Hand-over after the visit to a party-hire firm. They need a tabletop cocktail mixing machine: a guest puts in a glass, picks a drink on a touchscreen, and the machine pours it. They will take 50 a year. Their own staff set it up and repair it.

- 18 ingredients, in their usual containers: twelve 0.7 L bottles (72 mm across), two 1 L bottles (84), a syrup bottle (74), three 1 L cartons (70 square). Up to 300 mm high, necks from 18 mm bore. Changed by hand, mid-party.
- All of it on a counter 800 by 600 mm. Staff must see guests over it: 500 mm high at most.
- Drinks of 200 to 400 ml, up to six ingredients at once, within 10 s, each dose within 5 ml. Ingredients may not meet before the glass (allergies).
- 150 drinks an evening, 60 evenings a year.
- Glasses up to 170 mm high, foot from 60, mouth from 70; 2 kg full. The glass is lit in colours set by the program.
- A 400 ml drink poured without a glass stays in the machine; emptied and rinsed without tools.
- A leak inside must not reach the electrics.
- A stop that works when the program hangs.
- Their supplies: 12 V, 10 A, 5.5 x 2.5 barrel plug. Peak draw about 100 W.
- Their recipe program: Linux, 1024 x 600 touch.
- One person carries it: 7 kg without bottles. Parked vans reach 60 °C.
- Drink-contact parts to EC 1935/2004.
- A failed ingredient line is repaired on site in 15 minutes with hand tools.
- Build cost 900 euros; tooling 3,000 euros in all.

Our shop has mills, lathes, a folding press, welding, laser cutting, vacuum forming, wood routing, and filament and resin printers (filament: 250 x 210 mm, 210 high). Suppliers do moulding, casting, tube, springs, circuit boards and electronics.

# The design

**Eighteen lines into one glass**

The hard numbers are 400 ml in 10 s and 18 ingredients that never meet. That is 40 ml/s in all, or 13 ml/s each for a three-part drink.

Bottles on top of the machine could feed by gravity, but a 300 mm bottle leaves 200 mm under the 500 mm limit, and a 170 mm glass takes nearly all of that. So the bottles stand beside it and the drink is pumped. One pump behind 18 valves would mix residues and pour one ingredient at a time. Small peristaltic pumps keep drink clean but give about 0.1 L/min, so 400 ml in three parts would take over a minute. I choose 18 bought diaphragm pumps, 12 V, 3.6 W, 1.2 L/min, food grade, each with its own line to the glass.

The torque fits. Each turn sweeps 0.3 ml in a 1.6 mm stroke, so the working area is 188 mm². I allow 50 kPa for lift, valve and hose losses: 9.4 N on the yoke, times the 0.8 mm throw, is 7.5 mN m at the peak and 2.4 on average. The motor gives 6 rated (3.6 W x 70% at 4,000 rpm) and 25 at stall. The eccentric sits 17 mm before the front bush and the bushes are 38 apart, so that bush carries 9.4 x 55/38 = 14 N, or 1.2 MPa on 2.3 x 5 mm. No gearbox is needed. A pump used in every drink runs 150 x 10 s x 60 = 25 hours a year, so I choose brushed motors, subject to a life test.

A 300 mm bottle's brim stands 66 mm above the hose ends, which is 0.6 kPa, and the pump's flap valves open forwards. A full bottle could siphon into the glass. Each line therefore gets a spring check valve that opens at 7 kPa. It costs some flow; I reckon on 1.1 L/min, to be tested.

From the valve on, the hose drops from 6 x 9 to 4 x 6 mm. That settles the outlet: 18 hoses at 8.4 mm pitch form a cluster of 42 by 16.8. A glass with a 60 foot, pushed back against a vee on the grate, stands 12 mm behind the cluster's middle, and the furthest jet's edge is 32 mm from the glass's centre, inside a 70 mouth. With 9 mm hoses, even at 9.8 pitch and with the vee in the same place, it would be 36, outside the 35 mm radius.

The pitch comes from the drops. A 6 mm hose end can hold at most π x 6 mm x 0.072 N/m = 1.4 mN of water, a ball 6.4 mm across. At 6.8 pitch two such drops would hang 0.4 mm apart, and a knock could join them and carry an allergen across; at 8.4 they hang 2 mm apart. The ends stand 5 mm below their holder, so that drops stay off it. The holder is a resin print: its bores grip the hoses by only 0.3 mm, and holes printed in filament can scatter by as much.

**A wall of pumps behind the glass**

A pump is 35 wide and 40 high. Nine columns of two would be 331 mm wide, more than the printer's 250. Six columns at 37 mm make 220, inside a housing of 240, and three rows at 52 fit a body 201 high. The glass bay goes in front and the screen on top, leaning back 45 degrees to face a standing guest. The heights add up: 5 feet, 36 tray, 201 body, 96 head, 102 screen.

The pumps lie with motors forward and barbs to the rear, in two racks of nine, loaded and wired at the bench. Screwing each pump down would take 36 screws. Instead, ribs stop the heads from turning, and one clamp with a foam pad and two screws holds each row of three.

For a bottle change the dip tube must rise about 300 mm. Slack left outside would tangle among 18 bottles, so each suction hose keeps a loop in the head, in its own lane, and slides through a flared guide in the lid. Two runs of 128 mm or more, less the bends, should add about 225 mm to the arch outside. The user pushes it back afterwards.

**Keeping drink away from current**

The board that switches the pumps, and the computer, go in the screen pod, above every hose joint. The power board and 5 V converter sit low, near the supply socket, so the pump house gets a closed floor over them. It falls 1 in 50 to a 40 mm drain, a gap in the 9 mm kerb, on the side away from socket and switch. A dam guards the boards from drips off the motors.

Spirits on the motors could catch fire at the brushes, so a foam ring in the rack seals each motor's hole. Squeezed by a quarter, it takes about 7 of the 20 N with which the clamp holds the pump. A torn diaphragm would fill a closed crank case up to the shaft, so we drill two 8 mm holes in its floor, in spare pumps too. With drink standing 6.8 mm deep, just under the shaft, they pass 0.6 x 101 mm² x 0.37 m/s = 22 ml/s, more than the pump's 20. But the drink must first get past the yoke, and the 0.05 mm gaps round it in its guide, as drawn, leave only 3 mm². It would back up round the shaft, so the guide needs channels down to the holes; these aren't in the model yet. The middle pumps stand over the rack's ribs, which have 12 mm holes to let it fall.

Six pumps running take 6 x 0.3 A; lights and converter add 1.2, so 3 A. Six starting at stall current take 7.2 + 1.2 = 8.4 A. All 18 would take over 21 A, so the program starts six at most. The stop is a rocker beside the screen that breaks the pumps' supply itself, and a watchdog turns the pumps off if the program stops writing. Rack looms, lights and the 12 V feed end in plugs in the pod, reached by taking off the bezel.

**Fifty housings without moulds**

One injection mould for a shell this size would use up the 3,000 euros, and there are over ten shells. Folded steel is affordable, but bosses, hose lanes and drains would become many welded or added pieces. I print the housing in filament. PLA softens near 60 °C, which the van reaches; PETG only near 80.

The tower is 227 deep and the bed 210, so it splits front to back at 111 mm. Each section has a printing direction that avoids support: the head lies on its brow, whose cheeks then rise at about 45 degrees. Long prints shrink unequally, so screws that span them sit in 3.4 x 4 slots pointing to the pattern's middle, and M3 brass inserts take the threads.

The pane behind the glass is laser-cut PET, since spirits craze acrylic. Strips light its edges through clear printed diffusers, and two down lights sit in the bay's roof. Dip tubes are 316 stainless, against acid juice.

The grate is 4 mm PETG, printed solid and propped by two posts in the drip pan, 52 mm apart. With 20 N midway, the spoke beside the centre sees 10 N x 16 mm on 5.5 x 4 mm: 11 MPa, about a quarter of PETG's strength. With the glass at the vee, the solid strip behind the slots, 38 mm wide, spans 143 mm; even all 20 N on it gives only 7 MPa, and about 3 mm of sag. The pan holds 0.8 L. The brow overhangs the pillars by 47 mm, so grate and pan come out up and forwards, and the pan's front slopes to allow it.

**Putting it together, and getting back in**

Tray and base are keyed together, then come the lower body with lights and pane, the rear body, and the bottom plate with its boards. The racks go in from behind. The head follows with its outlet already loaded, then valves, rear head, lid, pod and bezel. Suction hoses are threaded last, before the service cover closes. To change a pump: four cover screws, two clamp screws, two hoses, two push-on terminals. It comes out to the rear on a loop of its leads. The lower rows' hoses rise behind the upper clamps and must be pushed aside.

**Against the brief**

- Counter: met, 781 by 531 mm with the listed bottles and, beside them, a stand of 90 by 240 for the mains supply and its connector; the supply's size is to be checked. Height: met, 440, or 443 over the hoses.
- 10 s: missed for some drinks. At 18 ml/s, any recipe with more than 183 ml of one ingredient runs over; 400 ml from two takes 11 s. Three equal parts take 7 s. May the slower drinks take longer? The buyer must say.
- Dose within 5 ml: to be tested. Doses are timed, with no flow meter, so syrup, which flows more slowly, needs a rate of its own, and an empty bottle goes unnoticed. The program must count each bottle down from what staff enter at a change, and lock its line before it empties, with a reserve to be set by the dose test, as the errors add up.
- Ingredients apart: met, at the hose ends too, by the sum for the drops above. Whether a drop falls late, into the next guest's glass, is to be tested.
- Six at once: met, 8.4 A at the start against the supply's 10. Peak draw: met, 8.4 A x 12 V = 101 W, briefly.
- Duty: 25 hours a year; pump life to be tested.
- Glasses: met, 189 mm clear under the hose ends. 2 kg: met, on the rings and at the vee, by the sums above. Coloured light: met, by WS2815 LEDs that the program addresses.
- Drink without a glass: the pan's 0.8 L holds it, and it lifts out by hand; splashing off the open grate is to be tested. No sensor prevents it.
- Bottle change: hose travel to be tested. Necks: met, the tube is 6.5 mm across against 18, and its hose begins 321 mm up, above a 300 mm bottle.
- Leak: missed until the yoke's guide has its channels. Then to be tested, above all whether drink from a torn diaphragm reaches the drains, and whether spirits still creep along the turning shaft to the brushes, where they could catch fire. A leak drains onto the counter behind the machine, which staff will notice but not like. The mains supply could lie there, so it and its mains connector get a printed stand 20 mm high, beside the bottles; a puddle on a level counter is only about 5 mm deep.
- Stop: met, the rocker cuts the pumps' 12 V without the program. Supply plug: met, the socket is 5.5 x 2.5, for 10 A. Recipe program: met, by a bought Raspberry Pi 4 and a 7-inch 1024 x 600 touchscreen.
- Mass: about 6 kg by estimate, to be weighed.
- Van at 60 °C: met for the housing; screen, computer, the resin outlet holder and the squeezed foam, which takes a set in heat, to be tested.
- Food contact: food-grade hoses, pumps and valves, and 316 tubes; certificates and migration to be tested.
- 15-minute repair: to be tested for a pump; a hose to the outlet, which runs under the suction loops, will probably take longer. The old hose must draw the new one in behind it, with the outlet holder let down first, as their joint would not pass its tight bores; to be tried and timed.
- Cost: not costed. Printed housing, timed dosing and shared clamps serve it, but parts, printing and labour must be added up against the 900 euros, and any tooling against the 3,000; the housing needs no mould. Fifty a year: not shown, the print hours must be set against what our printers can give.

Next:

1. Draw the channels past the yoke, add up cost and print hours, time the hose change and do the other tests named above; release waits for these.
2. Settle the bottle count and the slower drinks with the buyer, whose program it is; release waits for both, as a no to the slower drinks would change the pumps.

design.py (build123d, millimetres) builds the pieces and their assembly, and ends with product, the parts list, where each made piece names the folder of its shop programs. Its other words: bodies: what moves as one, the first standing still; joins: how the copies of a body hold; joints: a tree, each at 0 in the pose drawn; after: joints that move first; loose: taken away before the rest moves; loops: pins that close a linkage; cables: drawn only; order: each copy with the way it comes from, and how far; show: about six seconds of the product at work; along: threaded on before the wire is fixed; bends: pressed aside as the other moves; carries: the load of its use; yearly: how many are made in a year; spec: the ratings, loads, sizes and flows of such a product; drives: what moves each axis; tools: tool points with their payload. Part 1 of 3:

FILE: design.py
import math

from build123d import *


# ---------------------------------------------------------------- housing
# y = 0 is the face of the pillars. Each section has its own z = 0 at its underside.
WIDTH, DEPTH = 240, 360
HALF = WIDTH / 2
WALL = 3
INNER = HALF - WALL
PLAY = 0.3  # between prints that slide into each other
SEAM = 0.5  # chamfer where two sections meet
TRAY_FRONT, TRAY_SIDE, TRAY_NOSE = -133, -91, 81  # front edge, where the cut corners begin, half the front edge
REAR = TRAY_FRONT + DEPTH
SPLIT = 111  # front sections meet rear sections, so that each fits the bed
FOOT_D, FOOT_H = 16, 5
FEET = [(s * x, y) for s in (-1, 1) for x, y in ((76, -108), (107, 72), (107, 200))]
PLINTH_H, BODY_H, HEAD_H = 36, 201, 96
DECK = FOOT_H + PLINTH_H
ROOF = DECK + BODY_H
TOP = ROOF + HEAD_H
BAY_HALF, BAY_BACK = 77.5, 44
TRAY_BACK = 51
WELL_BACK, WELL_HALF = 40, 71.5  # the drip well reaches under the pane
DAM_T, DAM_H, DAM_GAP, SILL_FALL = 2, 8, 0.5, 2.5  # a dam on the tray stands behind the bay's walls, and the sill falls from it to the well
BROW_FRONT, BROW_HALF, BROW_T, BROW_BACK = -47, 76, 4, 10
BROW_BEVEL, BROW_DROP = 3.5, 6  # width and height of the bevels on the cheeks
POST, LEDGE_H = 10, 12  # posts and ledges that take the inserts
POST_X = INNER - POST / 2
FLANGE = 5  # under an M3x10 screw
PEG_D, PEG_H = 6, 1.6  # conical pegs locate each section on the one below
DOVETAIL_X, DOVETAIL_NECK, DOVETAIL_W, DOVETAIL_L, DOVETAIL_H = 45, 12, 18, 7, 30  # keys tray to base, under a closed deck
CABLE_WAY_X, CABLE_WAY_Y, CABLE_WAY_D = 94, 44, 28  # through the head's floor
CABLE_WAYS = [(s * CABLE_WAY_X, CABLE_WAY_Y) for s in (-1, 1)]
DUCT_Y, DUCT_H, DUCT_WALL, DUCT_MOUTH = 86, 170, 2, 3.5  # holds the leads that rise from the cellar
POD_GAP_X, POD_GAP_Y = 100, 62  # the front of the pod's floor is open, so the pod is set down behind the leads
VENT_W, VENT_PITCH = 3, 8
PLATE_SCREW_X, PLATE_POST = 110, 14  # the bottom plate's screws, and the posts over its feet
# A leak leaves the pump house on the side away from socket and switch. One pump's 1.2 L/min stands 4.4 deep in the drain, two pumps' 7
DRAIN_X, DRAIN_W, KERB_H, FLOOR_FALL = 62, 40, 9, 0.02
WINDOW_H = 152  # before the racks: the motors pass with their leads on
RIB_W, LID_RIB_H = 4, 12  # stiffening ribs
PAN_WALL, PAN_H, PAN_PLAY = 2, 30, 0.6
GRIP_X, GRIP_L, GRIP_LIP = 95, 46, 6  # the pan's sides step in under the grate's notches, with a lip for two fingers
SPIGOT_D, SPIGOT_H = 6, 2.4  # on the pan's posts, they locate the grate
LIFT_LEAN = 25  # grate and pan are lifted up and toward the user, clear of the brow
LIFT_SLOPE = math.tan(math.radians(LIFT_LEAN))
LAYER = 0.3  # of the large prints

# ---------------------------------------------------------------- screw holes
CLEAR_D, COUNTERBORE_D, COUNTERSINK_D, PILOT_D = 3.4, 6.5, 6.8, 2.3  # for M3 and 2.9 screws
SCREW_TRAVEL, PEG_TRAVEL = 0.6, 0.4  # screws and pegs that span a whole print lie in slots, this much longer than wide
INSERT_D, INSERT_L = 4, 5  # M3 heat-set inserts
SMALL_INSERT_D = 3.5  # M2.5, for the computer, and for the screen, whose 3.2 holes then have room for the bezel's shrinkage

# ---------------------------------------------------------------- grate
GRATE_T, GRATE_BACK = 4, 35.5
RING_Y = -45
RINGS = [(10, 21), (31, 41.5), (53.5, 66)]  # inner and outer radius
ROW_PITCH, SLOT_W = 23, 15.5
SLOT_ROWS = [RING_Y + (1.5 - k) * ROW_PITCH for k in range(5)]
SLOT_X, SLOT_L = 75, 44
SHORT_SLOT_X, SHORT_SLOT_L, SHORT_SLOT_R = 35.5, 24.5, 6.5
SPOKE_W, SIDE_BAR_X = 5.5, 20.5
NOTCH_R = 21
POSTS = [(s * (RINGS[0][1] + RINGS[1][0]) / 2, RING_Y) for s in (-1, 1)]  # under the grate
STOP_Y, STOP_HALF, STOP_T, STOP_H, STOP_ANGLE = 17, 24, 4, 5, 30

# ---------------------------------------------------------------- lit bay
PANE_T, PANE_Y, PANE_HALF, PANE_CORNER, PANE_H = 3, BAY_BACK - 4, 75.7, 1, BODY_H - 2 * PLAY
GLASS_Y = -17
DIFFUSER_W, DIFFUSER_T, DIFFUSER_X, PANE_GROOVE = 7.6, 6.3, 73, 3
CHANNEL_W, CHANNEL_T, CHANNEL_WALL = 12, 3.5, 2.5  # for a 10 mm light strip
CHANNEL_X = BAY_HALF + WALL + CHANNEL_T
STRIP_W, STRIP_T, STRIP_L, STRIP_LEDS = 10, 2, 167, 10  # 60 LEDs a metre
LAMP_X, LAMP_D, LAMP_T, LENS_D, LENS_H, LENS_LAND = 60, 22, 3, 20, 7, 0.8  # down lights in the bay's roof

# ---------------------------------------------------------------- screen
BEZEL_H, BEZEL_T, BEZEL_CORNER, BEZEL_LEAN, BEZEL_LIFT = 143, 4, 15, 45, 1
BEZEL_SCREW_X, BEZEL_SCREW_Y = 106, 59.5
SCREEN_W, SCREEN_H, SCREEN_T = 165, 100, 6
LIP_W, LIP_T, LIP_BEVEL = 2, 1.6, 1.2  # the bezel laps over the edge of the glass
GASKET_T, GASKET_SQUEEZE, GASKET_CORNER = 2, 0.7, 0.5  # foam between lip and glass, squeezed by 35% at the screen's ears
# Ribs behind the bezel hold the lip down on the gasket between the ears; those at the sides stay under the screen's plugs
LONG_RIB_Y, LONG_RIB_W, LONG_RIB_H, LONG_RIB_HALF = 58.5, 6, 11, 73
SIDE_RIB_W, SIDE_RIB_H = 16, 3.6
SCREEN_SUNK = LIP_T + GASKET_T - GASKET_SQUEEZE
SCREEN_HOLES = (157, 115)  # the ears of a 7-inch HDMI touchscreen
SCREEN_SOCKETS = {"HDMI": 30, "Micro USB": 12}  # up its left edge
PCB_T = 1.6
PI_W, PI_H, PI_HOLES, PI_EDGE, PI_BOSS = 85, 56, (58, 49), 3.5, 5  # Raspberry Pi 4 outline and holes
PI_POWER_X, PI_VIDEO_X, PI_USB_Y, PI_HEADER = -31.3, -16.5, -1, (-10, 24.5)  # its sockets
PI_X, PI_Z = 55, 37  # on the pod's rear wall
PLUG_L, PLUG_KEY = 13, 2  # the header plug and its polarising rib
# Width, thickness and length of each standard's tongue, and of the plug's moulded body
PLUGS = {"USB-C": ((8.3, 2.4, 6.6), (12, 6.5, 13)), "Micro HDMI": ((5.9, 2.3, 6), (11, 7, 13)), "USB-A": ((12, 4.5, 9), (16, 8, 16)),
         "HDMI": ((13.9, 4.45, 9), (20, 10, 16)), "Micro USB": ((6.9, 1.8, 5.4), (11, 7, 13))}
SHELL, CONTACT_GRIP = 0.5, 0.04  # a socket's wall, and how far its springs are drawn into the plug

# ---------------------------------------------------------------- pumps, 90 x 40 x 35 with 8 mm barbs
MOTOR_D, MOTOR_L, SHAFT_D, BUSH_D, BUSH_L, TERMINAL_X, TERMINAL_L = 27.7, 38, 2.3, 9, 2.5, 10, 5
PUMP_W, PUMP_H, PUMP_L = 35, 40, 34
BARB_D, BARB_STEM_D, BARB_L, BARB_X, BARB_Y, PORT_D = 8, 7.4, 13, 8, 13.5, 5
ECCENTRIC_D, THROW, YOKE_W, YOKE_T = 6, 0.8, 18, 10  # 0.3 ml a turn: 1.2 L/min at 4000 rpm
DIAPHRAGM_D, DIAPHRAGM_Y, DIAPHRAGM_T, CHAMBER_D, PLUNGER_D = 26, 7, 1, 22, 10
PUMP_PITCH_X, PUMP_PITCH_Z, MIDDLE_ROW = 37, 52, DECK + BODY_H / 2
RACK_X, RACK_W, RACK_H = 1.5 * PUMP_PITCH_X, 110.4, 176
RACK_SCREW_X, RACK_SCREW_Z = 44, 82
RIB_L, RIB_T = 72, PUMP_PITCH_Z - PUMP_H - 2 * PLAY
CLAMP_L, CLAMP_W, PAD_Y, PAD_W, PAD_T, PAD_CORNER = 106, 26, 14, 12, 6, 2
PAD_SQUEEZE = 1.9  # 32% of the foam: about 20 N on each pump
SEAL_D, SEAL_T, SEAL_SQUEEZE = 32, 2, 0.5  # a foam ring round each motor, between rack and pump head: it takes about 7 of the 20 N
CRANK_DRAIN_D, CRANK_DRAIN_X, RIB_DRAIN_D = 8, 4.5, 12  # what passes a torn diaphragm leaves below the shaft, and falls through the ribs
RIB_H = PUMP_L + PAD_T - PAD_SQUEEZE
RACK_Y = SPLIT + FLANGE
PUMP_Y = RACK_Y + FLANGE
ROWS = [MIDDLE_ROW + k * PUMP_PITCH_Z for k in (1, 0, -1)]
LINES = [(side, column, row) for side in (-1, 1) for column in range(3) for row in range(3)]  # columns from the middle, rows from the top

# ---------------------------------------------------------------- hoses
HOSE_D, HOSE_BORE, HOSE_BEND = 9, 6, 20
THIN_D, THIN_BORE, THIN_BEND = 6, 4, 15  # from the check valves to the outlet
VALVE_D, VALVE_L, VALVE_BORE, THIN_BARB_D, THIN_STEM_D, THIN_BARB_L = 10, 14, 3.4, 5.4, 5, 9
CUFF_OVER = 2  # a hose is back at its free size this far beyond a barb
# Each hose's diameter and bore, the same where it is stretched over a barb, and that barb's length
THICK, THIN = (HOSE_D, HOSE_BORE, 10.2, 7.1, BARB_L), (THIN_D, THIN_BORE, 6.6, 4.8, THIN_BARB_L)
CUFF_END = PUMP_Y + PUMP_L + BARB_L + CUFF_OVER
# For the top, middle and bottom row of pumps
RISERS, GUIDES = [194, 205.5, 217], [188, 197, 206]  # where the suction hoses rise, and where they pass the lid
DELIVERY_RISERS, DELIVERY_LEVELS = [191, 200, 209], [ROOF + 8.5, ROOF + 17, ROOF + 24]  # where the delivery hoses rise, and run forward
# Each suction hose lies in a loop in the head, in a lane of its own, and slides in its guide: 225 mm or more draw out for a bottle change
LOOP_FRONT, LOOP_LOW, LOOP_HIGH, LANE_PITCH, GUIDE_D = 60, ROOF + 33, ROOF + 74, 10.5, 10.5
# The 18 jets fall within 34 of the rings' centre, and of the middle of a glass at the stop: a mouth of 68 catches them all.
# Their pitch keeps hanging drops, up to 6.4 across, from meeting
OUTLET_Y, OUTLET_H, OUTLET_PITCH, OUTLET_BORE, EAR_X, EAR_T = -30, 13, 8.4, 5.7, 37, 3
OUTLET_HALF, OUTLET_FRONT, OUTLET_SHOULDER, OUTLET_TAIL = 26, -12.5, 10, 31
SPOUT_Z, OUTLET_LEVEL, FAN_FROM, FAN_TO = ROOF - 8, ROOF + 26, 100, 12
ARCH_Z = TOP + WALL + 2
TUBE_D, TUBE_WALL, TUBE_L, TUBE_GRIP = 6.5, 0.5, 335, 20
TUBE_EYE_D, TUBE_EYE_Z = 3.5, 4
BOTTLE_FLOOR, BOTTLE_WALL, NECK_D = 6, 3, 27
# For each line: where its bottle stands, and the crown of its hose.
BOTTLES = [(-200, 362, 438), (-112, 340, 412), (-28, 325, 388), (-254, 42, 424), (-296, 250, 420), (-176, 268, 390),
           (-172, 92, 384), (-252, 136, 392), (-190, 180, 378),
           (215, 362, 436), (130, 348, 412), (50, 325, 388), (325, 226, 424), (252, 284, 410), (168, 264, 390),
           (176, 120, 384), (258, 120, 386), (236, 202, 400)]

# ---------------------------------------------------------------- boards
PUMP_BOARD_W, PUMP_BOARD_H, PUMP_BOARD_X, PUMP_BOARD_Z, PUMP_BOARD_BOSS = 118, 68, -53, 40, 7  # on the pod's rear wall
PUMP_BOARD_HOLES = [(s * 54, y) for s in (-1, 1) for y in (-17, 29)]
PUMP_BOARD_POSTS = [(-5, -17), (-36, -32), (32, -32)]  # behind the sockets
CHANNEL_FIRST, CHANNEL_PITCH = -46, 4.8  # each pump's fuse, diode and transistor stand in a column
POWER_W, POWER_H, POWER_XY, BOSS_D, BOSS_H = 92, 50, (-40, 148), 8, 9  # in the cellar, under the floor of the pump house
POWER_HOLES = [(i * 41, j * 20) for i in (-1, 1) for j in (-1, 1)]
# Keyed plugs: poles in a row, rows, pitch, the socket's width, depth and height, and the height with the plug in
CONNECTORS = {"Micro-Fit 3.0 18-way": (9, 2, 3, (30.6, 7.4, 9.9), 17.6),
              "JST VH 3-way": (3, 1, 3.96, (11.8, 8.5, 10.9), 16.5), "JST VH 2-way": (2, 1, 3.96, (7.9, 8.5, 10.9), 16.5),
              "JST XH 2-way": (2, 1, 2.5, (7.4, 5.8, 7), 9.8),
              "JST PH 6-way": (6, 1, 2, (13.9, 4.5, 6), 8), "JST PH 4-way": (4, 1, 2, (9.9, 4.5, 6), 8)}
SOCKET_FLOOR, KEY_W, VH_HOLE_D = 1.5, 2, 1.7
# Each socket's kind, its turn, and where its copies stand. Those of the pump board are upright, those of the power board lie flat.
PUMP_BOARD_SOCKETS = {"Rack": ("Micro-Fit 3.0 18-way", 0, [(CHANNEL_FIRST + k * CHANNEL_PITCH, -14.5) for k in (4, 13)]),
                      "Light": ("JST PH 4-way", 0, [(-43 + 13 * k, -27.5) for k in range(4)]), "Link": ("JST PH 6-way", 90, [(52, 16.5)]),
                      "Stop": ("JST VH 2-way", 0, [(24, -27.5)]), "Feed": ("JST VH 3-way", 0, [(41, -27.5)])}
POWER_SOCKETS = {"Inlet": ("JST VH 2-way", 180, [(-26, 9.5)]), "Riser": ("JST VH 3-way", 0, [(20, -9.5)]), "Converter": ("JST XH 2-way", 90, [(36.5, 0)])}
SOCKETS = {**PUMP_BOARD_SOCKETS, **POWER_SOCKETS}
RECEPTACLE_L = 17  # insulated push-on terminals
CONVERTER_SIZE, CONVERTER_HOLES, CONVERTER_XY = (46, 32, 18), 56, (62, 148)
SOCKET_X, SWITCH_X, PANEL_Z = -62, -28, FOOT_H + 18
STOP_SWITCH_Y, STOP_SWITCH_Z = 62, TOP + 24  # in the pod's right wall, beside the screen
SWITCH_L, TAB_Y, TAB_L = 11, 3.5, 6
SOCKET_D, SWITCH_D = 12, 19.9  # an M12 barrel socket, and a round KCD1 rocker for a 20.2 hole
STAND_W, STAND_L, STAND_H = 90, 240, 20  # under the mains supply and its connector

UP = (Align.CENTER, Align.CENTER, Align.MIN)
DOWN = (Align.CENTER, Align.CENTER, Align.MAX)


# ================================================================ places
def facing_up(x, y, z):
    return Pos(x, y, z)


def facing_down(x, y, z):
    return Location((x, y, z), (180, 0, 0))


def facing_rear(x, y, z):
    return Plane((x, y, z), x_dir=(-1, 0, 0), z_dir=(0, 1, 0)).location


def facing_front(x, y, z):
    return Plane((x, y, z), x_dir=(1, 0, 0), z_dir=(0, -1, 0)).location


def both_sides(facing, x, spots):
    return [facing(s * x, y, z) for s in (-1, 1) for y, z in spots]


def corners(w, h, z=0):
    return [Pos(i * w / 2, j * h / 2, z) for i in (-1, 1) for j in (-1, 1)]


def raised(places, by):
    return [p * Pos(0, 0, by) for p in places]


def within(piece_at, places):
    return [piece_at.inverse() * p for p in places]


PLINTH_AT, BODY_AT, HEAD_AT, POD_AT = (Pos(0, 0, z) for z in (FOOT_H, DECK, ROOF, TOP))
BEZEL_AT = Location((0, 0, TOP + BEZEL_LIFT), (90 - BEZEL_LEAN, 0, 0)) * Pos(0, BEZEL_H / 2, 0)
COVER_AT = facing_rear(0, REAR - WALL, MIDDLE_ROW)
OUTLET_AT = Pos(0, OUTLET_Y, ROOF - EAR_T)
RACKS_AT = [facing_rear(s * RACK_X, RACK_Y, MIDDLE_ROW) for s in (-1, 1)]
PUMPS_AT = [facing_rear(side * (column + 0.5) * PUMP_PITCH_X, PUMP_Y, ROWS[row]) for side, column, row in LINES]
RIBS = [z - MIDDLE_ROW - PUMP_PITCH_Z / 2 for z in ROWS]
CLAMPS_AT = [rack * Pos(0, y, FLANGE + RIB_H) for rack in RACKS_AT for y in RIBS]
PUMP_BOARD_AT = facing_front(PUMP_BOARD_X, SPLIT - WALL - PUMP_BOARD_BOSS, TOP + PUMP_BOARD_Z)
POWER_AT = Pos(*POWER_XY, FOOT_H + WALL + BOSS_H)
CONVERTER_AT = Pos(*CONVERTER_XY, FOOT_H + WALL + BOSS_H)
PI_AT = facing_front(PI_X, SPLIT - WALL - PI_BOSS, TOP + PI_Z) * Rot(0, 0, 180)
LENSES_AT = [Pos(s * LAMP_X, GLASS_Y, ROOF) for s in (-1, 1)]
SOCKET_AT, SWITCH_AT = facing_rear(SOCKET_X, REAR, PANEL_Z), facing_rear(SWITCH_X, REAR, PANEL_Z)
STOP_SWITCH_AT = Plane((HALF, STOP_SWITCH_Y, STOP_SWITCH_Z), x_dir=(0, 0, 1), z_dir=(1, 0, 0)).location
SOCKETS_AT = {**{name: [PUMP_BOARD_AT * Location((x, y, PCB_T), (0, 0, turn)) for x, y in spots] for name, (_, turn, spots) in PUMP_BOARD_SOCKETS.items()},
              **{name: [POWER_AT * Location((x, y, PCB_T + CONNECTORS[kind][3][1] / 2), (0, 0, turn)) * Rot(90, 0, 0) for x, y in spots]
                 for name, (kind, turn, spots) in POWER_SOCKETS.items()}}

# Screwed joints: each place lies on the mating face and points to the screw's head
FRONT_POST, REAR_POST = 18, SPLIT - POST / 2
TRAY_FIX = both_sides(facing_down, POST_X, [(FRONT_POST, DECK)])
BASE_FRONT_FIX = both_sides(facing_down, POST_X, [(REAR_POST, DECK)])
BASE_REAR_FIX = both_sides(facing_down, POST_X, [(128, DECK), (205, DECK)])
PLATE_FIX = both_sides(facing_down, PLATE_SCREW_X, [(TRAY_BACK + 8, FOOT_H + WALL), (REAR - POST, FOOT_H + WALL)])
BODY_FIX = both_sides(facing_rear, POST_X, [(SPLIT, MIDDLE_ROW + s * RACK_SCREW_Z) for s in (-1, 1)])
RACK_FIX = [rack * p for rack in RACKS_AT for p in corners(2 * RACK_SCREW_X, 2 * RACK_SCREW_Z)]
CLAMP_HOLES = [Pos(s * PUMP_PITCH_X / 2, 0, 0) for s in (-1, 1)]
CLAMP_FIX = [clamp * p for clamp in CLAMPS_AT for p in CLAMP_HOLES]
COVER_FIX = [COVER_AT * p for p in corners(2 * POST_X, BODY_H - LEDGE_H)]
HEAD_FIX = both_sides(facing_up, POST_X, [(FRONT_POST, ROOF)])
COMB_FIX = both_sides(facing_up, POST_X, [(REAR_POST, ROOF)])
HOOD_FIX = both_sides(facing_up, POST_X, [(146, ROOF), (200, ROOF)])
LID_FIX = both_sides(facing_up, POST_X, [(SPLIT + 7, TOP), (REAR - 8, TOP)])
POD_FIX = both_sides(facing_up, POST_X, [(44, TOP), (80, TOP)])
OUTLET_FIX = both_sides(facing_down, EAR_X, [(OUTLET_Y, ROOF)])
BEZEL_HOLES = corners(2 * BEZEL_SCREW_X, 2 * BEZEL_SCREW_Y, -BEZEL_T)
BEZEL_FIX = [BEZEL_AT * p for p in BEZEL_HOLES]
SCREEN_EARS = [p * Rot(180, 0, 0) for p in corners(*SCREEN_HOLES, -SCREEN_SUNK - SCREEN_T)]
SCREEN_FIX = [BEZEL_AT * p for p in SCREEN_EARS]
PI_EARS = [Pos(PI_EDGE + (PI_HOLES[0] - PI_W) / 2, 0, 0) * p for p in corners(*PI_HOLES)]
PI_FIX = [PI_AT * p for p in PI_EARS]
PUMP_BOARD_FIX = [PUMP_BOARD_AT * Pos(*spot) for spot in PUMP_BOARD_HOLES]
POWER_FIX = [POWER_AT * Pos(*spot) for spot in POWER_HOLES]
CONVERTER_FIX = [CONVERTER_AT * Pos(s * CONVERTER_HOLES / 2, 0, 0) for s in (-1, 1)]
TRAY_PEGS, HEAD_PEGS = (both_sides(facing_up, POST_X + 1, [(FRONT_POST + POST, z)]) for z in (DECK, ROOF))
BASE_PEGS = both_sides(facing_down, POST_X + 1, [(195, DECK)])
HOOD_PEGS = both_sides(facing_up, POST_X + 1, [(173, ROOF)])
POD_PEGS = both_sides(facing_up, POST_X + 1, [(62, TOP)])

# Sockets of computer and screen: each place lies in the mouth and points out of it
SOCKET_LIFT = {kind: tongue[1] / 2 + SHELL for kind, (tongue, _) in PLUGS.items()}
PI_MOUTHS = {kind: Location((x, -PI_H / 2 - 1, PCB_T + SOCKET_LIFT[kind]), (90, 0, 0)) for kind, x in (("USB-C", PI_POWER_X), ("Micro HDMI", PI_VIDEO_X))}
PI_MOUTHS["USB-A"] = Plane((PI_W / 2 + 2, PI_USB_Y, PCB_T + 12), x_dir=(0, 1, 0), z_dir=(1, 0, 0)).location
SCREEN_MOUTHS = {kind: Plane((-SCREEN_W / 2, y, -SCREEN_SUNK - SCREEN_T - PCB_T - SOCKET_LIFT[kind]), x_dir=(0, 1, 0), z_dir=(-1, 0, 0)).location
                 for kind, y in SCREEN_SOCKETS.items()}


# ================================================================ features that many pieces share
def block(x0, x1, y0, y1, z0, z1, mode=Mode.ADD):
    with Locations(((x0 + x1) / 2, (y0 + y1) / 2, min(z0, z1))):
        Box(abs(x1 - x0), abs(y1 - y0), abs(z1 - z0), align=UP, mode=mode)


def block_pair(x0, x1, y0, y1, z0, z1, mode=Mode.ADD):
    for s in (-1, 1):
        block(s * x0, s * x1, y0, y1, z0, z1, mode)


def bore(places, d, depth):
    with Locations(*places):
        Cylinder(d / 2, depth, align=DOWN, mode=Mode.SUBTRACT)


def insert_holes(places):
    bore(places, INSERT_D, INSERT_L + 1.5)


def screw_holes(places, thickness):
    bore(raised(places, thickness), CLEAR_D, thickness)


def slots(places, d, depth, travel=SCREW_TRAVEL, taper=0):
    """Each points to the middle of the pattern, so two prints that have shrunk unequally still go together."""
    middle = sum((p.position for p in places), Vector()) / len(places)
    for place in places:
        with BuildSketch(Plane(place.position, x_dir=middle - place.position, z_dir=place.z_axis.direction)) as slot:
            SlotCenterToCenter(travel, d)
        extrude(slot.sketch, depth, taper=taper, mode=Mode.SUBTRACT)


def screw_slots(places, thickness):
    slots(places, CLEAR_D, thickness)


def countersunk_slots(places, thickness):
    screw_slots(places, thickness)
    slots(raised(places, thickness), COUNTERSINK_D, (CLEAR_D - COUNTERSINK_D) / 2, taper=45)


def plinth_slots(places):
    """Counterbored from the underside."""
    screw_slots(places, WALL)
    bore(raised(places, PLINTH_H), COUNTERBORE_D, PLINTH_H - WALL)


def data_socket(kind, mouth):
    (width, thickness, length), _ = PLUGS[kind]
    with Locations(mouth):
        Box(width + 2 * SHELL, thickness + 2 * SHELL, length + 3 * SHELL, align=DOWN)
        Box(width, thickness - CONTACT_GRIP, length + SHELL, align=DOWN, mode=Mode.SUBTRACT)


def octagons(spots, across, z):
    """For openings that lie on their side in the printer."""
    with BuildSketch(Plane.XY.offset(z)) as shapes:
        with Locations(*spots):
            RegularPolygon(across / 2, 8, major_radius=False, rotation=22.5)
    return shapes.sketch


def teardrop(d, plane, height):
    """A circle with a 45 degree roof toward +y, cut off at that height: it prints on its side without support."""
    with BuildSketch(plane) as shape:
        Circle(d / 2)
        Rectangle(d / 2, d / 2, rotation=45, align=Align.MIN)
        Rectangle(2 * d, 2 * height, mode=Mode.INTERSECT)
    return shape.sketch


def pegs(places):
    with Locations(*places):
        Cone(PEG_D / 2, PEG_D / 2 - PEG_H, PEG_H, align=UP)


def peg_holes(places):
    slots(places, PEG_D + 0.4, PEG_H + 0.2, PEG_TRAVEL, taper=45)


def symmetric(half, plane=Plane.XY, radius=0):
    """An outline from its right half, listed front to rear."""
    with BuildSketch(plane) as outline:
        Polygon(*half, *[(-x, y) for x, y in reversed(half)], align=None)
        if radius:
            fillet(outline.vertices(), radius)
    return outline.sketch


def well_outline(inset, z, setback=0):
    """The drip well: as wide as the tray before the pillars, with a tongue into the bay."""
    gap = WALL + inset
    mitre = gap * math.tan(math.radians(22.5))
    return symmetric([(TRAY_NOSE - mitre, TRAY_FRONT + gap + setback), (HALF - gap, TRAY_SIDE + mitre + setback), (HALF - gap, -gap),
                      (WELL_HALF - inset, -gap), (WELL_HALF - inset, WELL_BACK - inset)], Plane.XY.offset(z), 4)


def dovetails(play):
    """Their tops slope at 45 degrees, so that keys and sockets print without support."""
    with BuildPart(mode=Mode.PRIVATE) as keys:
        with BuildSketch():
            with Locations((-DOVETAIL_X, TRAY_BACK), (DOVETAIL_X, TRAY_BACK)):
                neck, tip, length = DOVETAIL_NECK / 2 + play, DOVETAIL_W / 2 + play, DOVETAIL_L + play
                Polygon((-tip, -length), (tip, -length), (neck, 0), (-neck, 0), align=None)
        extrude(amount=PLINTH_H)
        split(bisect_by=Plane((0, TRAY_BACK, DOVETAIL_H + 2 * play), z_dir=(0, -1, 1)), keep=Keep.BOTTOM)
    return keys.part


def switch_hole(place, d):
    """A hole in a wall, with its roof toward the place's -y."""
    extrude(teardrop(d + PLAY, Plane(place * Rot(0, 0, 180)), (d + PLAY) / 2 + 0.8), -WALL, mode=Mode.SUBTRACT)


def barb(place, stem_d, d, length):
    with Locations(place):
        Cylinder(stem_d / 2, length - d / 2, align=UP)
        with Locations((0, 0, length - d / 2)):
            Cone(d / 2, 0.4 * d, d / 2, align=UP)


def vents(plane, length, count):
    with BuildSketch(plane) as row:
        with GridLocations(VENT_PITCH, 1, count, 1):
            SlotOverall(length, VENT_W, rotation=90)
    return row.sketch


def side_seams(part, height):
    """The upper and lower edges of both side walls."""
    return [e for e in part.edges().filter_by(Axis.Y) if abs(abs(e.center().X) - HALF) < 0.01 and min(e.center().Z, height - e.center().Z) < 0.01]


def ledges(y0, y1, lead_from):
    """Ledges inside the top of the head's side walls, with a 45 degree lead for printing."""
    with BuildSketch(Plane.XY.offset(HEAD_H - LEDGE_H)) as plan:
        Polygon((INNER, lead_from), (INNER - POST, y0), (INNER - POST, y1), (INNER, y1), align=None)
        mirror(about=Plane.YZ)
    return plan.sketch


def bezel_outline(inset, drop, z):
    half, top, corner = HALF - inset, BEZEL_H / 2 - inset, BEZEL_CORNER - inset * (1 - math.tan(math.radians(22.5)))
    return symmetric([(half, -BEZEL_H / 2 - drop), (half, top - corner), (half - corner, top)], Plane.XY.offset(z))


def outlet_outline(play, plane):
    """Its rear runs out at 45 degrees, so that its hole in the head prints without support."""
    mitre = play * math.tan(math.radians(22.5))
    tip = OUTLET_HALF + OUTLET_SHOULDER - OUTLET_TAIL
    return symmetric([(OUTLET_HALF + play, OUTLET_FRONT - play), (OUTLET_HALF + play, OUTLET_SHOULDER + mitre), (tip + mitre, OUTLET_TAIL + play)], plane, 3)


def outlet_spot(line):
    """Where a hose stands in the outlet holder: its pump's column across, and the higher it runs, the further forward."""
    side, column, row = LINES[line]
    return side * (column + 0.5) * OUTLET_PITCH, (1 - row) * OUTLET_PITCH


def guide_spot(line):
    """Where a suction hose passes the lid; its loop lies in the same lane."""
    row = LINES[line][2]
    return PUMPS_AT[line].position.X + (1 - row) * LANE_PITCH, GUIDES[row]


def port(line, inlet):
    """x and z of a pump's barb; every pump draws on the right and delivers on the left."""
    at = PUMPS_AT[line].position
    return at.X + (BARB_X if inlet else -BARB_X), at.Z + BARB_Y


# ================================================================ printed housing
def make_tray():
    """One closed basin: what creeps under the bay's walls meets the dam and runs back into the well."""
    dam_x, dam_y = CHANNEL_X + CHANNEL_WALL + DAM_GAP, WALL + DAM_GAP
    with BuildPart() as tray:
        extrude(symmetric([(TRAY_NOSE, TRAY_FRONT), (HALF, TRAY_SIDE), (HALF, TRAY_BACK)]), PLINTH_H)
        chamfer(tray.edges().group_by(Axis.Z)[0], SEAM)
        extrude(well_outline(0, WALL), PLINTH_H, mode=Mode.SUBTRACT)
        with BuildSketch(Plane.YZ):  # sill
            with Locations((WELL_BACK, PLINTH_H)):
                Polygon((-POST, 0), (-POST, -SILL_FALL), (0, -SILL_FALL), (TRAY_BACK - DAM_T - WELL_BACK, 0), align=None)
        extrude(amount=WELL_HALF - 4, both=True, mode=Mode.SUBTRACT)
        block(-dam_x, dam_x, TRAY_BACK - DAM_T, TRAY_BACK, PLINTH_H, PLINTH_H + DAM_H)  # dam
        block_pair(dam_x, dam_x + DAM_T, dam_y, TRAY_BACK, PLINTH_H, PLINTH_H + DAM_H)
        block_pair(dam_x, INNER - DAM_GAP, dam_y, dam_y + DAM_T, PLINTH_H, PLINTH_H + DAM_H)
        chamfer(tray.edges().group_by(Axis.Z)[-1], SEAM)
        add(dovetails(PLAY), mode=Mode.SUBTRACT)
        plinth_slots(within(PLINTH_AT, TRAY_FIX))
        with Locations(*raised(within(PLINTH_AT, TRAY_FIX), WALL)):  # two shallow slots let the printer bridge each screw's seat
            Box(COUNTERBORE_D, CLEAR_D, LAYER, align=DOWN, mode=Mode.SUBTRACT)
            Box(CLEAR_D + SCREW_TRAVEL, CLEAR_D, 2 * LAYER, align=DOWN, mode=Mode.SUBTRACT)
        pegs(within(PLINTH_AT, TRAY_PEGS))
    return tray.part


def make_drip_pan():
    """Holds 0.8 L, two servings. Its front slopes for lifting out, by a dry grip on each side; two posts prop and locate the grate"""
    setback = lambda z: (PLINTH_H - WALL - z) * LIFT_SLOPE
    outline = lambda wall, z: well_outline(PAN_PLAY + wall, z, setback(z))
    lip, post_h = GRIP_X + GRIP_LIP, PLINTH_H - WALL - PAN_WALL
    with BuildPart(mode=Mode.PRIVATE) as room:  # its rim is bevelled inward, under the pane
        loft([outline(PAN_WALL, PAN_WALL), outline(PAN_WALL, PAN_H - 2), outline(PAN_WALL / 2, PAN_H)], ruled=True)
        with BuildSketch(Plane.XZ.offset(-RING_Y)):
            Polygon((GRIP_X - PAN_WALL, 0), (HALF, 0), (HALF, PAN_H), (lip - 1, PAN_H), (GRIP_X - PAN_WALL, PAN_H - 3), align=None)
            mirror(about=Plane.YZ)
        extrude(amount=GRIP_L / 2 + PAN_WALL, both=True, mode=Mode.SUBTRACT)
    with BuildPart() as pan:
        loft([outline(0, 0), outline(0, PAN_H)], ruled=True)
        add(room.part, mode=Mode.SUBTRACT)
        with BuildSketch(Plane.XZ.offset(-RING_Y)):
            Polygon((GRIP_X, 0), (HALF, 0), (HALF, PAN_H), (lip, PAN_H), (lip, PAN_H - 2), (GRIP_X, PAN_H - 2 - GRIP_LIP), align=None)
            mirror(about=Plane.YZ)
        extrude(amount=GRIP_L / 2, both=True, mode=Mode.SUBTRACT)
        with Locations(*[(x, y, PAN_WALL) for x, y in POSTS]):
            Cone(8, 5, post_h, align=UP)
            with Locations((0, 0, post_h)):
                Cone(SPIGOT_D / 2, SPIGOT_D / 2 - SPIGOT_H / 2, SPIGOT_H, align=UP)
    return pan.part


def make_grate():
    tongue = BAY_HALF - PLAY
    with BuildPart() as grate:
        extrude(symmetric([(TRAY_NOSE, TRAY_FRONT), (HALF, TRAY_SIDE), (HALF, -PLAY), (tongue, -PLAY), (tongue, GRATE_BACK)]), GRATE_T)
        with BuildSketch():
            with Locations((0, RING_Y)):
                # outer ring: what it leaves of four short slots and of the front row
                with GridLocations(2 * SHORT_SLOT_X, 3 * ROW_PITCH, 2, 2):
                    RectangleRounded(SHORT_SLOT_L, SLOT_W, SHORT_SLOT_R)
                with Locations((0, SLOT_ROWS[-1] - RING_Y)):
                    Rectangle(2 * SIDE_BAR_X - SPOKE_W, SLOT_W)
                Circle(RINGS[2][0], mode=Mode.SUBTRACT)
                # middle ring, crossed by the bars between the rows
                Circle(RINGS[1][1])
                Circle(RINGS[1][0], mode=Mode.SUBTRACT)
                with GridLocations(1, 2 * ROW_PITCH, 1, 2):
                    Rectangle(2 * RINGS[1][1], ROW_PITCH - SLOT_W, mode=Mode.SUBTRACT)
                with GridLocations(2 * SIDE_BAR_X, 1, 2, 1):
                    Rectangle(SPOKE_W, 2 * RINGS[1][1], mode=Mode.SUBTRACT)
                # inner ring, and the cross that carries them all
                Circle(RINGS[0][1])
                Circle(RINGS[0][0], mode=Mode.SUBTRACT)
                for turn in (0, 90):
                    Rectangle(SPOKE_W, 2 * RINGS[2][1], rotation=turn, mode=Mode.SUBTRACT)
                with GridLocations(WIDTH, 1, 2, 1):
                    Circle(NOTCH_R)
            with Locations(*[(s * SLOT_X, y) for s in (-1, 1) for y in SLOT_ROWS]):
                SlotOverall(SLOT_L, SLOT_W)
            with Locations(*[(s * SHORT_SLOT_X, SLOT_ROWS[-1]) for s in (-1, 1)]):
                RectangleRounded(SHORT_SLOT_L, SLOT_W, SHORT_SLOT_R)
        extrude(amount=GRATE_T, mode=Mode.SUBTRACT)
        with Locations(*POSTS):  # seats for the pan's spigots
            Cone(SPIGOT_D / 2 + PLAY, SPIGOT_D / 2 - SPIGOT_H / 2 + 0.1, SPIGOT_H + 0.4, align=UP, mode=Mode.SUBTRACT)
        with BuildSketch(Plane.XY.offset(GRATE_T)):  # the stop, behind the glass
            with Locations((0, STOP_Y)):
                tip = -STOP_HALF * math.tan(math.radians(STOP_ANGLE))
                Polygon((0, 0), (STOP_HALF, tip), (STOP_HALF, tip + STOP_T), (0, STOP_T), (-STOP_HALF, tip + STOP_T), (-STOP_HALF, tip), align=None)
        extrude(amount=STOP_H)
    return grate.part


def make_base():
    """The frame of the dry cellar under the tower, with socket and switch in its rear wall"""
    with BuildPart() as base:
        block(-HALF, HALF, TRAY_BACK, REAR, 0, PLINTH_H)
        chamfer(side_seams(base, PLINTH_H), SEAM)
        block(-INNER, INNER, TRAY_BACK + WALL, REAR - WALL, 0, PLINTH_H, Mode.SUBTRACT)
        add(dovetails(0))
        for y0, y1 in ((TRAY_BACK + WALL, 78), (REAR_POST - 6, 134), (190, REAR - WALL)):
            block_pair(INNER - PLATE_POST, INNER, y0, y1, WALL, PLINTH_H)
        for pattern in (BASE_FRONT_FIX, BASE_REAR_FIX):
            plinth_slots(within(PLINTH_AT, pattern))
        insert_holes(within(PLINTH_AT, PLATE_FIX))
        peg_holes(within(PLINTH_AT, BASE_PEGS))
        for place, d in ((SOCKET_AT, SOCKET_D), (SWITCH_AT, SWITCH_D)):
            switch_hole(PLINTH_AT.inverse() * place, d)
    return base.part


def make_bottom_plate():
    """Closes the cellar, and comes down with the power board and the converter on it. They stand behind a dam;
    what drips from a motor falls before it and leaves by the front slots"""
    with BuildPart() as plate:
        block(PLAY - INNER, INNER - PLAY, TRAY_BACK + WALL + PLAY, REAR - WALL - PLAY, 0, WALL)
        chamfer(plate.edges().group_by(Axis.Z)[0], SEAM)
        bosses = within(PLINTH_AT, POWER_FIX + CONVERTER_FIX)
        with Locations(*bosses):
            Cylinder(BOSS_D / 2, BOSS_H, align=DOWN)
        bore(bosses, PILOT_D, BOSS_H + 1)
        block(PLATE_POST + PLAY - INNER, INNER - PLATE_POST - PLAY, RACK_Y, RACK_Y + DAM_T, WALL, WALL + DAM_H)
        for y in (92, 196):
            extrude(vents(Plane((0, y, 0)), 36, 23), WALL, mode=Mode.SUBTRACT)
        countersunk_slots(within(PLINTH_AT, PLATE_FIX), WALL)
    return plate.part


def make_lower_body():
    """Two hollow pillars and the bay between them. The motors stand in the room behind the bay."""
    casing = CHANNEL_W / 2 + CHANNEL_WALL
    with BuildPart() as body:
        block(-HALF, HALF, 0, SPLIT, 0, BODY_H)
        chamfer(side_seams(body, BODY_H), SEAM)
        block(-INNER, INNER, WALL, SPLIT, 0, BODY_H, Mode.SUBTRACT)
        block(-BAY_HALF - WALL, BAY_HALF + WALL, 0, BAY_BACK + WALL, 0, BODY_H)
        block_pair(BAY_HALF, CHANNEL_X + CHANNEL_WALL, PANE_Y - casing, PANE_Y + casing, 0, BODY_H)
        block(-BAY_HALF, BAY_HALF, 0, BAY_BACK, 0, BODY_H, Mode.SUBTRACT)
        # diffuser seat, light slit and strip channel, which opens into the head's cable way
        block_pair(BAY_HALF, DIFFUSER_X + DIFFUSER_T + 0.2, PANE_Y - DIFFUSER_W / 2 - 0.2, BAY_BACK, 0, BODY_H, Mode.SUBTRACT)
        block_pair(BAY_HALF, CHANNEL_X, PANE_Y - 2.5, PANE_Y + 2.5, 0, BODY_H, Mode.SUBTRACT)
        block_pair(CHANNEL_X - CHANNEL_T, CHANNEL_X, PANE_Y - CHANNEL_W / 2, PANE_Y + CHANNEL_W / 2, 0, BODY_H, Mode.SUBTRACT)
        # posts and cable duct
        block_pair(INNER - POST, INNER, SPLIT - POST, SPLIT, 0, BODY_H)
        block_pair(INNER - POST, INNER, FRONT_POST - 5, FRONT_POST + 15, 0, LEDGE_H)
        with BuildSketch(Plane.XZ.offset(5 - FRONT_POST)):
            Polygon((INNER, BODY_H), (INNER - POST, BODY_H), (INNER - POST, BODY_H - LEDGE_H), (INNER, BODY_H - LEDGE_H - POST), align=None)
            mirror(about=Plane.YZ)
        extrude(amount=20, dir=(0, 1, 0))
        block(INNER - POST + 1, INNER - POST + 1 + DUCT_WALL, DUCT_Y, SPLIT - POST, 0, DUCT_H)
        block(INNER - POST + 1, INNER - DUCT_MOUTH, DUCT_Y, DUCT_Y + DUCT_WALL, 0, DUCT_H)
        insert_holes(within(BODY_AT, TRAY_FIX + BASE_FRONT_FIX + BODY_FIX + HEAD_FIX + COMB_FIX))
        peg_holes(within(BODY_AT, TRAY_PEGS))
        pegs(within(BODY_AT, HEAD_PEGS))
    return body.part


def make_rear_body():
    """The pump house. Its front wall carries the racks; its floor falls to the drain, and laps over the base's rear wall"""
    back, side = REAR - WALL, INNER - POST
    left, right = DRAIN_X - DRAIN_W / 2, DRAIN_X + DRAIN_W / 2
    with BuildPart() as body:
        block(-HALF, HALF, SPLIT, back, 0, BODY_H)
        chamfer(side_seams(body, BODY_H) + body.edges().filter_by(Axis.Z).group_by(Axis.Y)[0], SEAM)
        block(-INNER, INNER, RACK_Y, back, WALL, BODY_H, Mode.SUBTRACT)
        for z in (0, BODY_H - LEDGE_H):
            block_pair(INNER - POST, INNER, RACK_Y, back, z, z + LEDGE_H)
        with BuildSketch(Plane.XZ.offset(-SPLIT)):
            with Locations((-RACK_X, BODY_H / 2), (RACK_X, BODY_H / 2)):
                RectangleRounded(2 * PUMP_PITCH_X + MOTOR_D + 3, WINDOW_H, 6)
        extrude(amount=-FLANGE, mode=Mode.SUBTRACT)
        with BuildSketch(Plane.XZ.offset(-back)):
            Polygon((-side, 0), (side, 0), (side, WALL + FLOOR_FALL * (side - right)), (right, WALL), (left, WALL),
                    (-side, WALL + FLOOR_FALL * (side + left)), align=None)
        extrude(amount=back - RACK_Y, dir=(0, -1, 0))
        with BuildSketch(Plane.YZ):  # kerb
            with Locations((back, WALL)):
                Polygon((0, 0), (0, KERB_H), (-2, KERB_H), (-2 - KERB_H, 0), align=None)
        extrude(amount=side, both=True)
        block(left, right, back - 2 * KERB_H, back, WALL, WALL + KERB_H, Mode.SUBTRACT)
        block(-side, side, back, REAR, 0, WALL)
        block(left, right, REAR, REAR + WALL, 0, WALL)  # the drain drips clear of the base
        screw_slots(within(BODY_AT, BODY_FIX), FLANGE)
        insert_holes(within(BODY_AT, BASE_REAR_FIX + RACK_FIX + COVER_FIX + HOOD_FIX))
        pegs(within(BODY_AT, BASE_PEGS + HOOD_PEGS))
    return body.part


def make_service_cover():
    """Closes the pump house. z = 0 is its inner face"""
    height = BODY_H - 2 * PLAY
    with BuildPart() as cover:
        Box(WIDTH, height, WALL, align=UP)
        chamfer(cover.edges().group_by(Axis.Z)[-1], SEAM)
        block_pair(INNER - PLAY - 2, INNER - PLAY, LEDGE_H + PLAY - BODY_H / 2, BODY_H / 2 - LEDGE_H - PLAY, -WALL, 0)  # locating lips
        for y in (-55, 60):
            extrude(vents(Plane((0, y, 0)), 36, 21), WALL, mode=Mode.SUBTRACT)
        with Locations((0, -BODY_H / 2)):  # round the floor's edge and the drain
            Box(2 * (INNER - POST + PLAY), 2 * (WALL + PLAY), WALL, align=UP, mode=Mode.SUBTRACT)
            with Locations((-DRAIN_X, 0)):
                Box(DRAIN_W, 2 * (WALL + KERB_H), WALL, align=UP, mode=Mode.SUBTRACT)
        with BuildSketch(Plane.YZ):  # a drip edge throws what runs down the cover inside the kerb
            with Locations((WALL + KERB_H + 1 - BODY_H / 2, 0)):
                Polygon((0, -2 * WALL), (WALL, -2 * WALL), (3 * WALL, 0), (2 * WALL, 0), align=None)
        extrude(amount=INNER - POST - 1, both=True)
        countersunk_slots(within(COVER_AT, COVER_FIX), WALL)
    return cover.part


def make_head():
    """The brow and the room behind it, in which the hoses turn down into the outlet."""
    cheek = Vector(HALF - BROW_HALF, -BROW_FRONT).normalized()
    mitre = WALL * math.tan(math.radians(22.5))
    with BuildPart() as head:
        extrude(symmetric([(BROW_HALF, BROW_FRONT), (HALF, 0), (HALF, SPLIT)]), HEAD_H)
        for s in (-1, 1):  # bevels on the cheeks
            across = Plane((s * BROW_HALF, BROW_FRONT, HEAD_H), x_dir=(cheek.Y, -s * cheek.X, 0), z_dir=(-s * cheek.X, -cheek.Y, 0))
            with BuildSketch(across):
                Polygon((-s * 2 * BROW_BEVEL, BROW_DROP), (s * BROW_BEVEL, BROW_DROP), (s * BROW_BEVEL, -2 * BROW_DROP), align=None)
            extrude(amount=HALF, both=True, mode=Mode.SUBTRACT)
        room = [(BROW_HALF - mitre, BROW_FRONT + WALL), (INNER, mitre), (INNER, SPLIT)]
        extrude(symmetric(room, Plane.XY.offset(WALL)), HEAD_H - WALL - BROW_T, mode=Mode.SUBTRACT)
        block(-INNER, INNER, BROW_BACK, SPLIT, WALL, HEAD_H, Mode.SUBTRACT)
        # ledges for the pod, outlet, lamp seats and cable ways
        extrude(ledges(34, 90, 34 - POST), LEDGE_H, dir=(0, 0, 1))
        with Locations(*[(s * EAR_X, OUTLET_Y, WALL) for s in (-1, 1)]):
            Cone(9.5, 4.5, 5, align=UP)
        extrude(octagons(CABLE_WAYS, CABLE_WAY_D + 9, WALL), WALL, taper=45)  # collars keep drips out
        loft([outlet_outline(PLAY + 1 + WALL - z, Plane((0, OUTLET_Y, WALL + z))) for z in (0, WALL)], ruled=True)
        with BuildSketch(Plane.YZ):  # and so does a ridge behind the bezel's foot
            with Locations((BROW_BACK, HEAD_H)):
                Polygon((0, 0), (0, 2), (-1, 2), (-3, 0), align=None)
        extrude(amount=POD_GAP_X - 1, both=True)
        extrude(octagons(CABLE_WAYS, CABLE_WAY_D, 0), POST, mode=Mode.SUBTRACT)
        extrude(outlet_outline(PLAY, Plane((0, OUTLET_Y, 0))), POST, mode=Mode.SUBTRACT)
        with Locations(*within(HEAD_AT, LENSES_AT)):
            Cone(LENS_D / 2, LENS_D / 2 + WALL, WALL, align=UP, mode=Mode.SUBTRACT)
            Cylinder(LENS_D / 2 + LENS_LAND, WALL, align=UP, mode=Mode.SUBTRACT)
        screw_slots(within(HEAD_AT, HEAD_FIX + COMB_FIX), WALL)
        insert_holes(within(HEAD_AT, POD_FIX + OUTLET_FIX))
        peg_holes(within(HEAD_AT, HEAD_PEGS))
        pegs(within(HEAD_AT, POD_PEGS))
    return head.part


def make_hose_comb():
    """Each slot holds the three delivery hoses of a column of pumps, pressed in from above; the suction loops lie on its top"""
    top = LOOP_LOW - ROOF - HOSE_D / 2 - 0.2
    lanes = [port(line, False)[0] for line in range(0, len(LINES), 3)]
    seats = [level - ROOF for level in DELIVERY_LEVELS]
    with BuildPart() as comb:
        block(PLAY - INNER, INNER - PLAY, SPLIT - POST, SPLIT, WALL, FLANGE)
        block(POST - INNER, INNER - POST, SPLIT - WALL, SPLIT, WALL, top)
        with BuildSketch(Plane.XZ.offset(-SPLIT)):
            with Locations(*[(x, z) for x in lanes for z in seats]):
                Circle(THIN_D / 2 + 0.2)
            with Locations(*[(x, seats[0]) for x in lanes]):
                Rectangle(THIN_D - 1.5, top, align=(Align.CENTER, Align.MIN))
        extrude(amount=WALL, dir=(0, -1, 0), mode=Mode.SUBTRACT)
        screw_slots(within(HEAD_AT, COMB_FIX), FLANGE)
    return comb.part


def make_rear_head():
    """Stands on the pump house; the hoses rise through it"""
    with BuildPart() as hood:
        block(-HALF, HALF, SPLIT, REAR, 0, HEAD_H)
        chamfer(side_seams(hood, HEAD_H) + hood.edges().filter_by(Axis.Z).group_by(Axis.Y)[0], SEAM)
        block(-INNER, INNER, SPLIT, REAR - WALL, 0, HEAD_H, Mode.SUBTRACT)
        block_pair(INNER - POST, INNER, SPLIT, REAR - WALL, 0, WALL)
        block_pair(INNER - POST, INNER, REAR - WALL - POST, REAR - WALL, HEAD_H - LEDGE_H, HEAD_H)
        extrude(ledges(SPLIT + LEDGE_H, SPLIT, SPLIT + LEDGE_H + POST), LEDGE_H, dir=(0, 0, 1))
        screw_slots(within(HEAD_AT, HOOD_FIX), WALL)
        insert_holes(within(HEAD_AT, LID_FIX))
        peg_holes(within(HEAD_AT, HOOD_PEGS))
    return hood.part


def make_top_lid():
    """With a guide for each suction hose, flared at both ends so that the hose slides"""
    guide_h, guide_w = 3, GUIDE_D + 4.5
    spots = [guide_spot(line) for line in range(len(LINES))]
    with BuildPart() as lid:
        block(-HALF, HALF, SPLIT + PLAY, REAR, 0, WALL)
        chamfer(lid.edges().group_by(Axis.Z)[-1], SEAM)
        with BuildSketch():
            with Locations((0, GUIDES[1])):
                RectangleRounded(2 * (RACK_X + PUMP_PITCH_X + LANE_PITCH) + guide_w, GUIDES[2] - GUIDES[0] + guide_w, 6)
        extrude(amount=-guide_h)
        block_pair(INNER - PLAY - 2, INNER - PLAY, 140, 205, -WALL, 0)  # locating lips
        block(POST + 1 - INNER, INNER - POST - 1, SPLIT + PLAY, SPLIT + PLAY + RIB_W, -LID_RIB_H, 0)  # under its free edge
        with Locations(*[facing(x, y, z) for facing, z in ((facing_up, WALL), (facing_down, -guide_h)) for x, y in spots]):
            CounterSinkHole(GUIDE_D / 2, GUIDE_D / 2 + 1, WALL + guide_h, 90)
        countersunk_slots(within(POD_AT, LID_FIX), WALL)
    return lid.part

def make_screen_pod():
    """The wedge that carries the bezel, with the computer and the pump board on its rear wall: above every hose joint, and open to the hand
    when the bezel is off."""
    face = POD_AT.inverse() * BEZEL_AT
    with BuildPart(mode=Mode.PRIVATE) as room:
        extrude(face * bezel_outline(WALL, POST, 0), -WIDTH)
        with Locations(face):  # corner blocks for the bezel's inserts
            with GridLocations(WIDTH, BEZEL_H, 2, 2):
                Box(2 * (HALF - BEZEL_SCREW_X + 6), 2 * (BEZEL_H / 2 - BEZEL_SCREW_Y + 6), WIDTH, align=DOWN, mode=Mode.SUBTRACT)
        block(-HALF, HALF, 0, SPLIT - WALL, WALL, BEZEL_H, Mode.INTERSECT)
    with BuildPart() as pod:
        extrude(face * bezel_outline(0, POST, -BEZEL_T), -WIDTH)
        block(-HALF, HALF, 6, SPLIT, 0, BEZEL_H, Mode.INTERSECT)
        add(room.part, mode=Mode.SUBTRACT)
        block(-POD_GAP_X, POD_GAP_X, 0, POD_GAP_Y, 0, WALL, Mode.SUBTRACT)
        # vents, bosses and the stop switch's hole
        extrude(vents(Plane.XZ.offset(-SPLIT).shift_origin((PI_X - PI_HEADER[0], SPLIT, PI_Z)), 36, 7), WALL, mode=Mode.SUBTRACT)
        extrude(vents(Plane.XZ.offset(-SPLIT).shift_origin((0, SPLIT, 81)), 12, 21), WALL, mode=Mode.SUBTRACT)
        with Locations(*within(POD_AT, PI_FIX)):
            Cylinder(3.5, PI_BOSS, align=DOWN)
        bore(within(POD_AT, PI_FIX), SMALL_INSERT_D, PI_BOSS + 0.5)
        with Locations(*within(POD_AT, PUMP_BOARD_FIX)):
            Cylinder(BOSS_D / 2, PUMP_BOARD_BOSS, align=DOWN)
        with Locations(*within(POD_AT, [PUMP_BOARD_AT * Pos(*spot) for spot in PUMP_BOARD_POSTS])):
            Cylinder(2, PUMP_BOARD_BOSS, align=DOWN)
        bore(within(POD_AT, PUMP_BOARD_FIX), PILOT_D, PUMP_BOARD_BOSS + 1.8)
        switch_hole(POD_AT.inverse() * STOP_SWITCH_AT * Rot(0, 0, 180), SWITCH_D)
        # a fence beside the computer's header meets the plug's rib if that is turned the wrong way
        block(PI_X - PI_HEADER[0] - 10, PI_X - PI_HEADER[0] + 10, SPLIT - 22, SPLIT - WALL, WALL, PI_Z - PI_H / 2 - PLAY)
        bore(within(POD_AT, BEZEL_FIX), INSERT_D, 5)
        screw_slots(within(POD_AT, POD_FIX), WALL)
        peg_holes(within(POD_AT, POD_PEGS))
    return pod.part


def make_bezel():
    """z = 0 is its face."""
    pocket, low, high = SCREEN_W / 2 + PLAY, -BEZEL_T - SIDE_RIB_H, -BEZEL_T - LONG_RIB_H
    long_rib = [(pocket + SIDE_RIB_W, -BEZEL_T), (pocket + SIDE_RIB_W, low), (LONG_RIB_HALF, low), (LONG_RIB_HALF + high - low, high)]
    with BuildPart() as bezel:
        extrude(bezel_outline(0, 0, -BEZEL_T), BEZEL_T)
        Box(SCREEN_W - 2 * LIP_W, SCREEN_H - 2 * LIP_W, BEZEL_T, align=DOWN, mode=Mode.SUBTRACT)
        with Locations((0, 0, -LIP_T)):  # for glass and gasket
            Box(SCREEN_W + 2 * PLAY, SCREEN_H + 2 * PLAY, BEZEL_T, align=DOWN, mode=Mode.SUBTRACT)
        face = bezel.faces().sort_by(Axis.Z)[-1]
        chamfer(face.inner_wires()[0].edges(), LIP_BEVEL)
        chamfer(bezel.faces().sort_by(Axis.Z)[-1].outer_wire().edges(), SEAM)
        split(bisect_by=Plane(BEZEL_AT.inverse() * POD_AT), keep=Keep.TOP)  # its foot stands flat on the head
        for s in (-1, 1):  # ribs
            extrude(symmetric(long_rib, Plane.XZ.offset(s * LONG_RIB_Y)), LONG_RIB_W / 2, both=True)
        block_pair(pocket, pocket + SIDE_RIB_W, -LONG_RIB_Y, LONG_RIB_Y, low, -BEZEL_T)
        with Locations(*SCREEN_EARS):
            Cylinder(4.25, SCREEN_SUNK + SCREEN_T - BEZEL_T, align=DOWN)
        bore(SCREEN_EARS, SMALL_INSERT_D, 5.5)
        countersunk_slots(BEZEL_HOLES, BEZEL_T)
    return bezel.part


def make_screen_gasket():
    with BuildPart() as gasket:
        with BuildSketch():
            RectangleRounded(SCREEN_W, SCREEN_H, GASKET_CORNER)
            RectangleRounded(SCREEN_W - 2 * LIP_W, SCREEN_H - 2 * LIP_W, GASKET_CORNER, mode=Mode.SUBTRACT)
        extrude(amount=GASKET_T)
    return gasket.part


def make_supply_stand():
    """Lifts the mains supply and its connector above a puddle. It prints upside down, on its deck"""
    with BuildPart() as stand:
        Box(STAND_W, STAND_L, STAND_H, align=UP)
        block(WALL - STAND_W / 2, STAND_W / 2 - WALL, -STAND_L / 2, STAND_L / 2, 0, STAND_H - WALL, Mode.SUBTRACT)
    return stand.part


# ================================================================ bay
def make_bay_pane():
    with BuildPart() as pane:
        Box(2 * PANE_HALF, PANE_H, PANE_T, align=UP)
        fillet(pane.edges().filter_by(Axis.Z), PANE_CORNER)
    return pane.part


def make_diffuser():
    """A clear channel that covers a light strip and holds one edge of the pane."""
    with BuildPart() as diffuser:
        Box(DIFFUSER_W, PANE_H, DIFFUSER_T, align=DOWN)
        Box(PANE_T + 2 * PLAY, PANE_H, PANE_GROOVE, align=DOWN, mode=Mode.SUBTRACT)
    return diffuser.part


def make_lamp_lens():
    with BuildPart() as lens:
        Cone(LENS_D / 2, LENS_D / 2 + WALL, WALL, align=UP)
        extrude(lens.faces().sort_by(Axis.Z)[-1], LENS_H - WALL)
        bore([Pos(0, 0, LENS_H)], LAMP_D + 0.4, LAMP_T)
    return lens.part


def make_outlet_holder():
    """Grips the 18 hoses side by side over the glass; no drink touches it. It is a cartridge: the hoses are drawn through it and trimmed
    on the bench, and it goes up into the head, and comes down for their renewal, with its two screws"""
    with BuildPart() as holder:
        extrude(outlet_outline(0, Plane.XY), OUTLET_H)
        chamfer(holder.edges().group_by(Axis.Z)[-1], SEAM)
        with BuildSketch():
            SlotCenterToCenter(2 * EAR_X, 11)
        extrude(amount=EAR_T)
        with Locations(*[(*outlet_spot(line), OUTLET_H) for line in range(len(LINES))]):
            CounterSinkHole(OUTLET_BORE / 2, OUTLET_BORE / 2 + 0.25, OUTLET_H, 90)
        screw_holes(within(OUTLET_AT, OUTLET_FIX), EAR_T)
    return holder.part
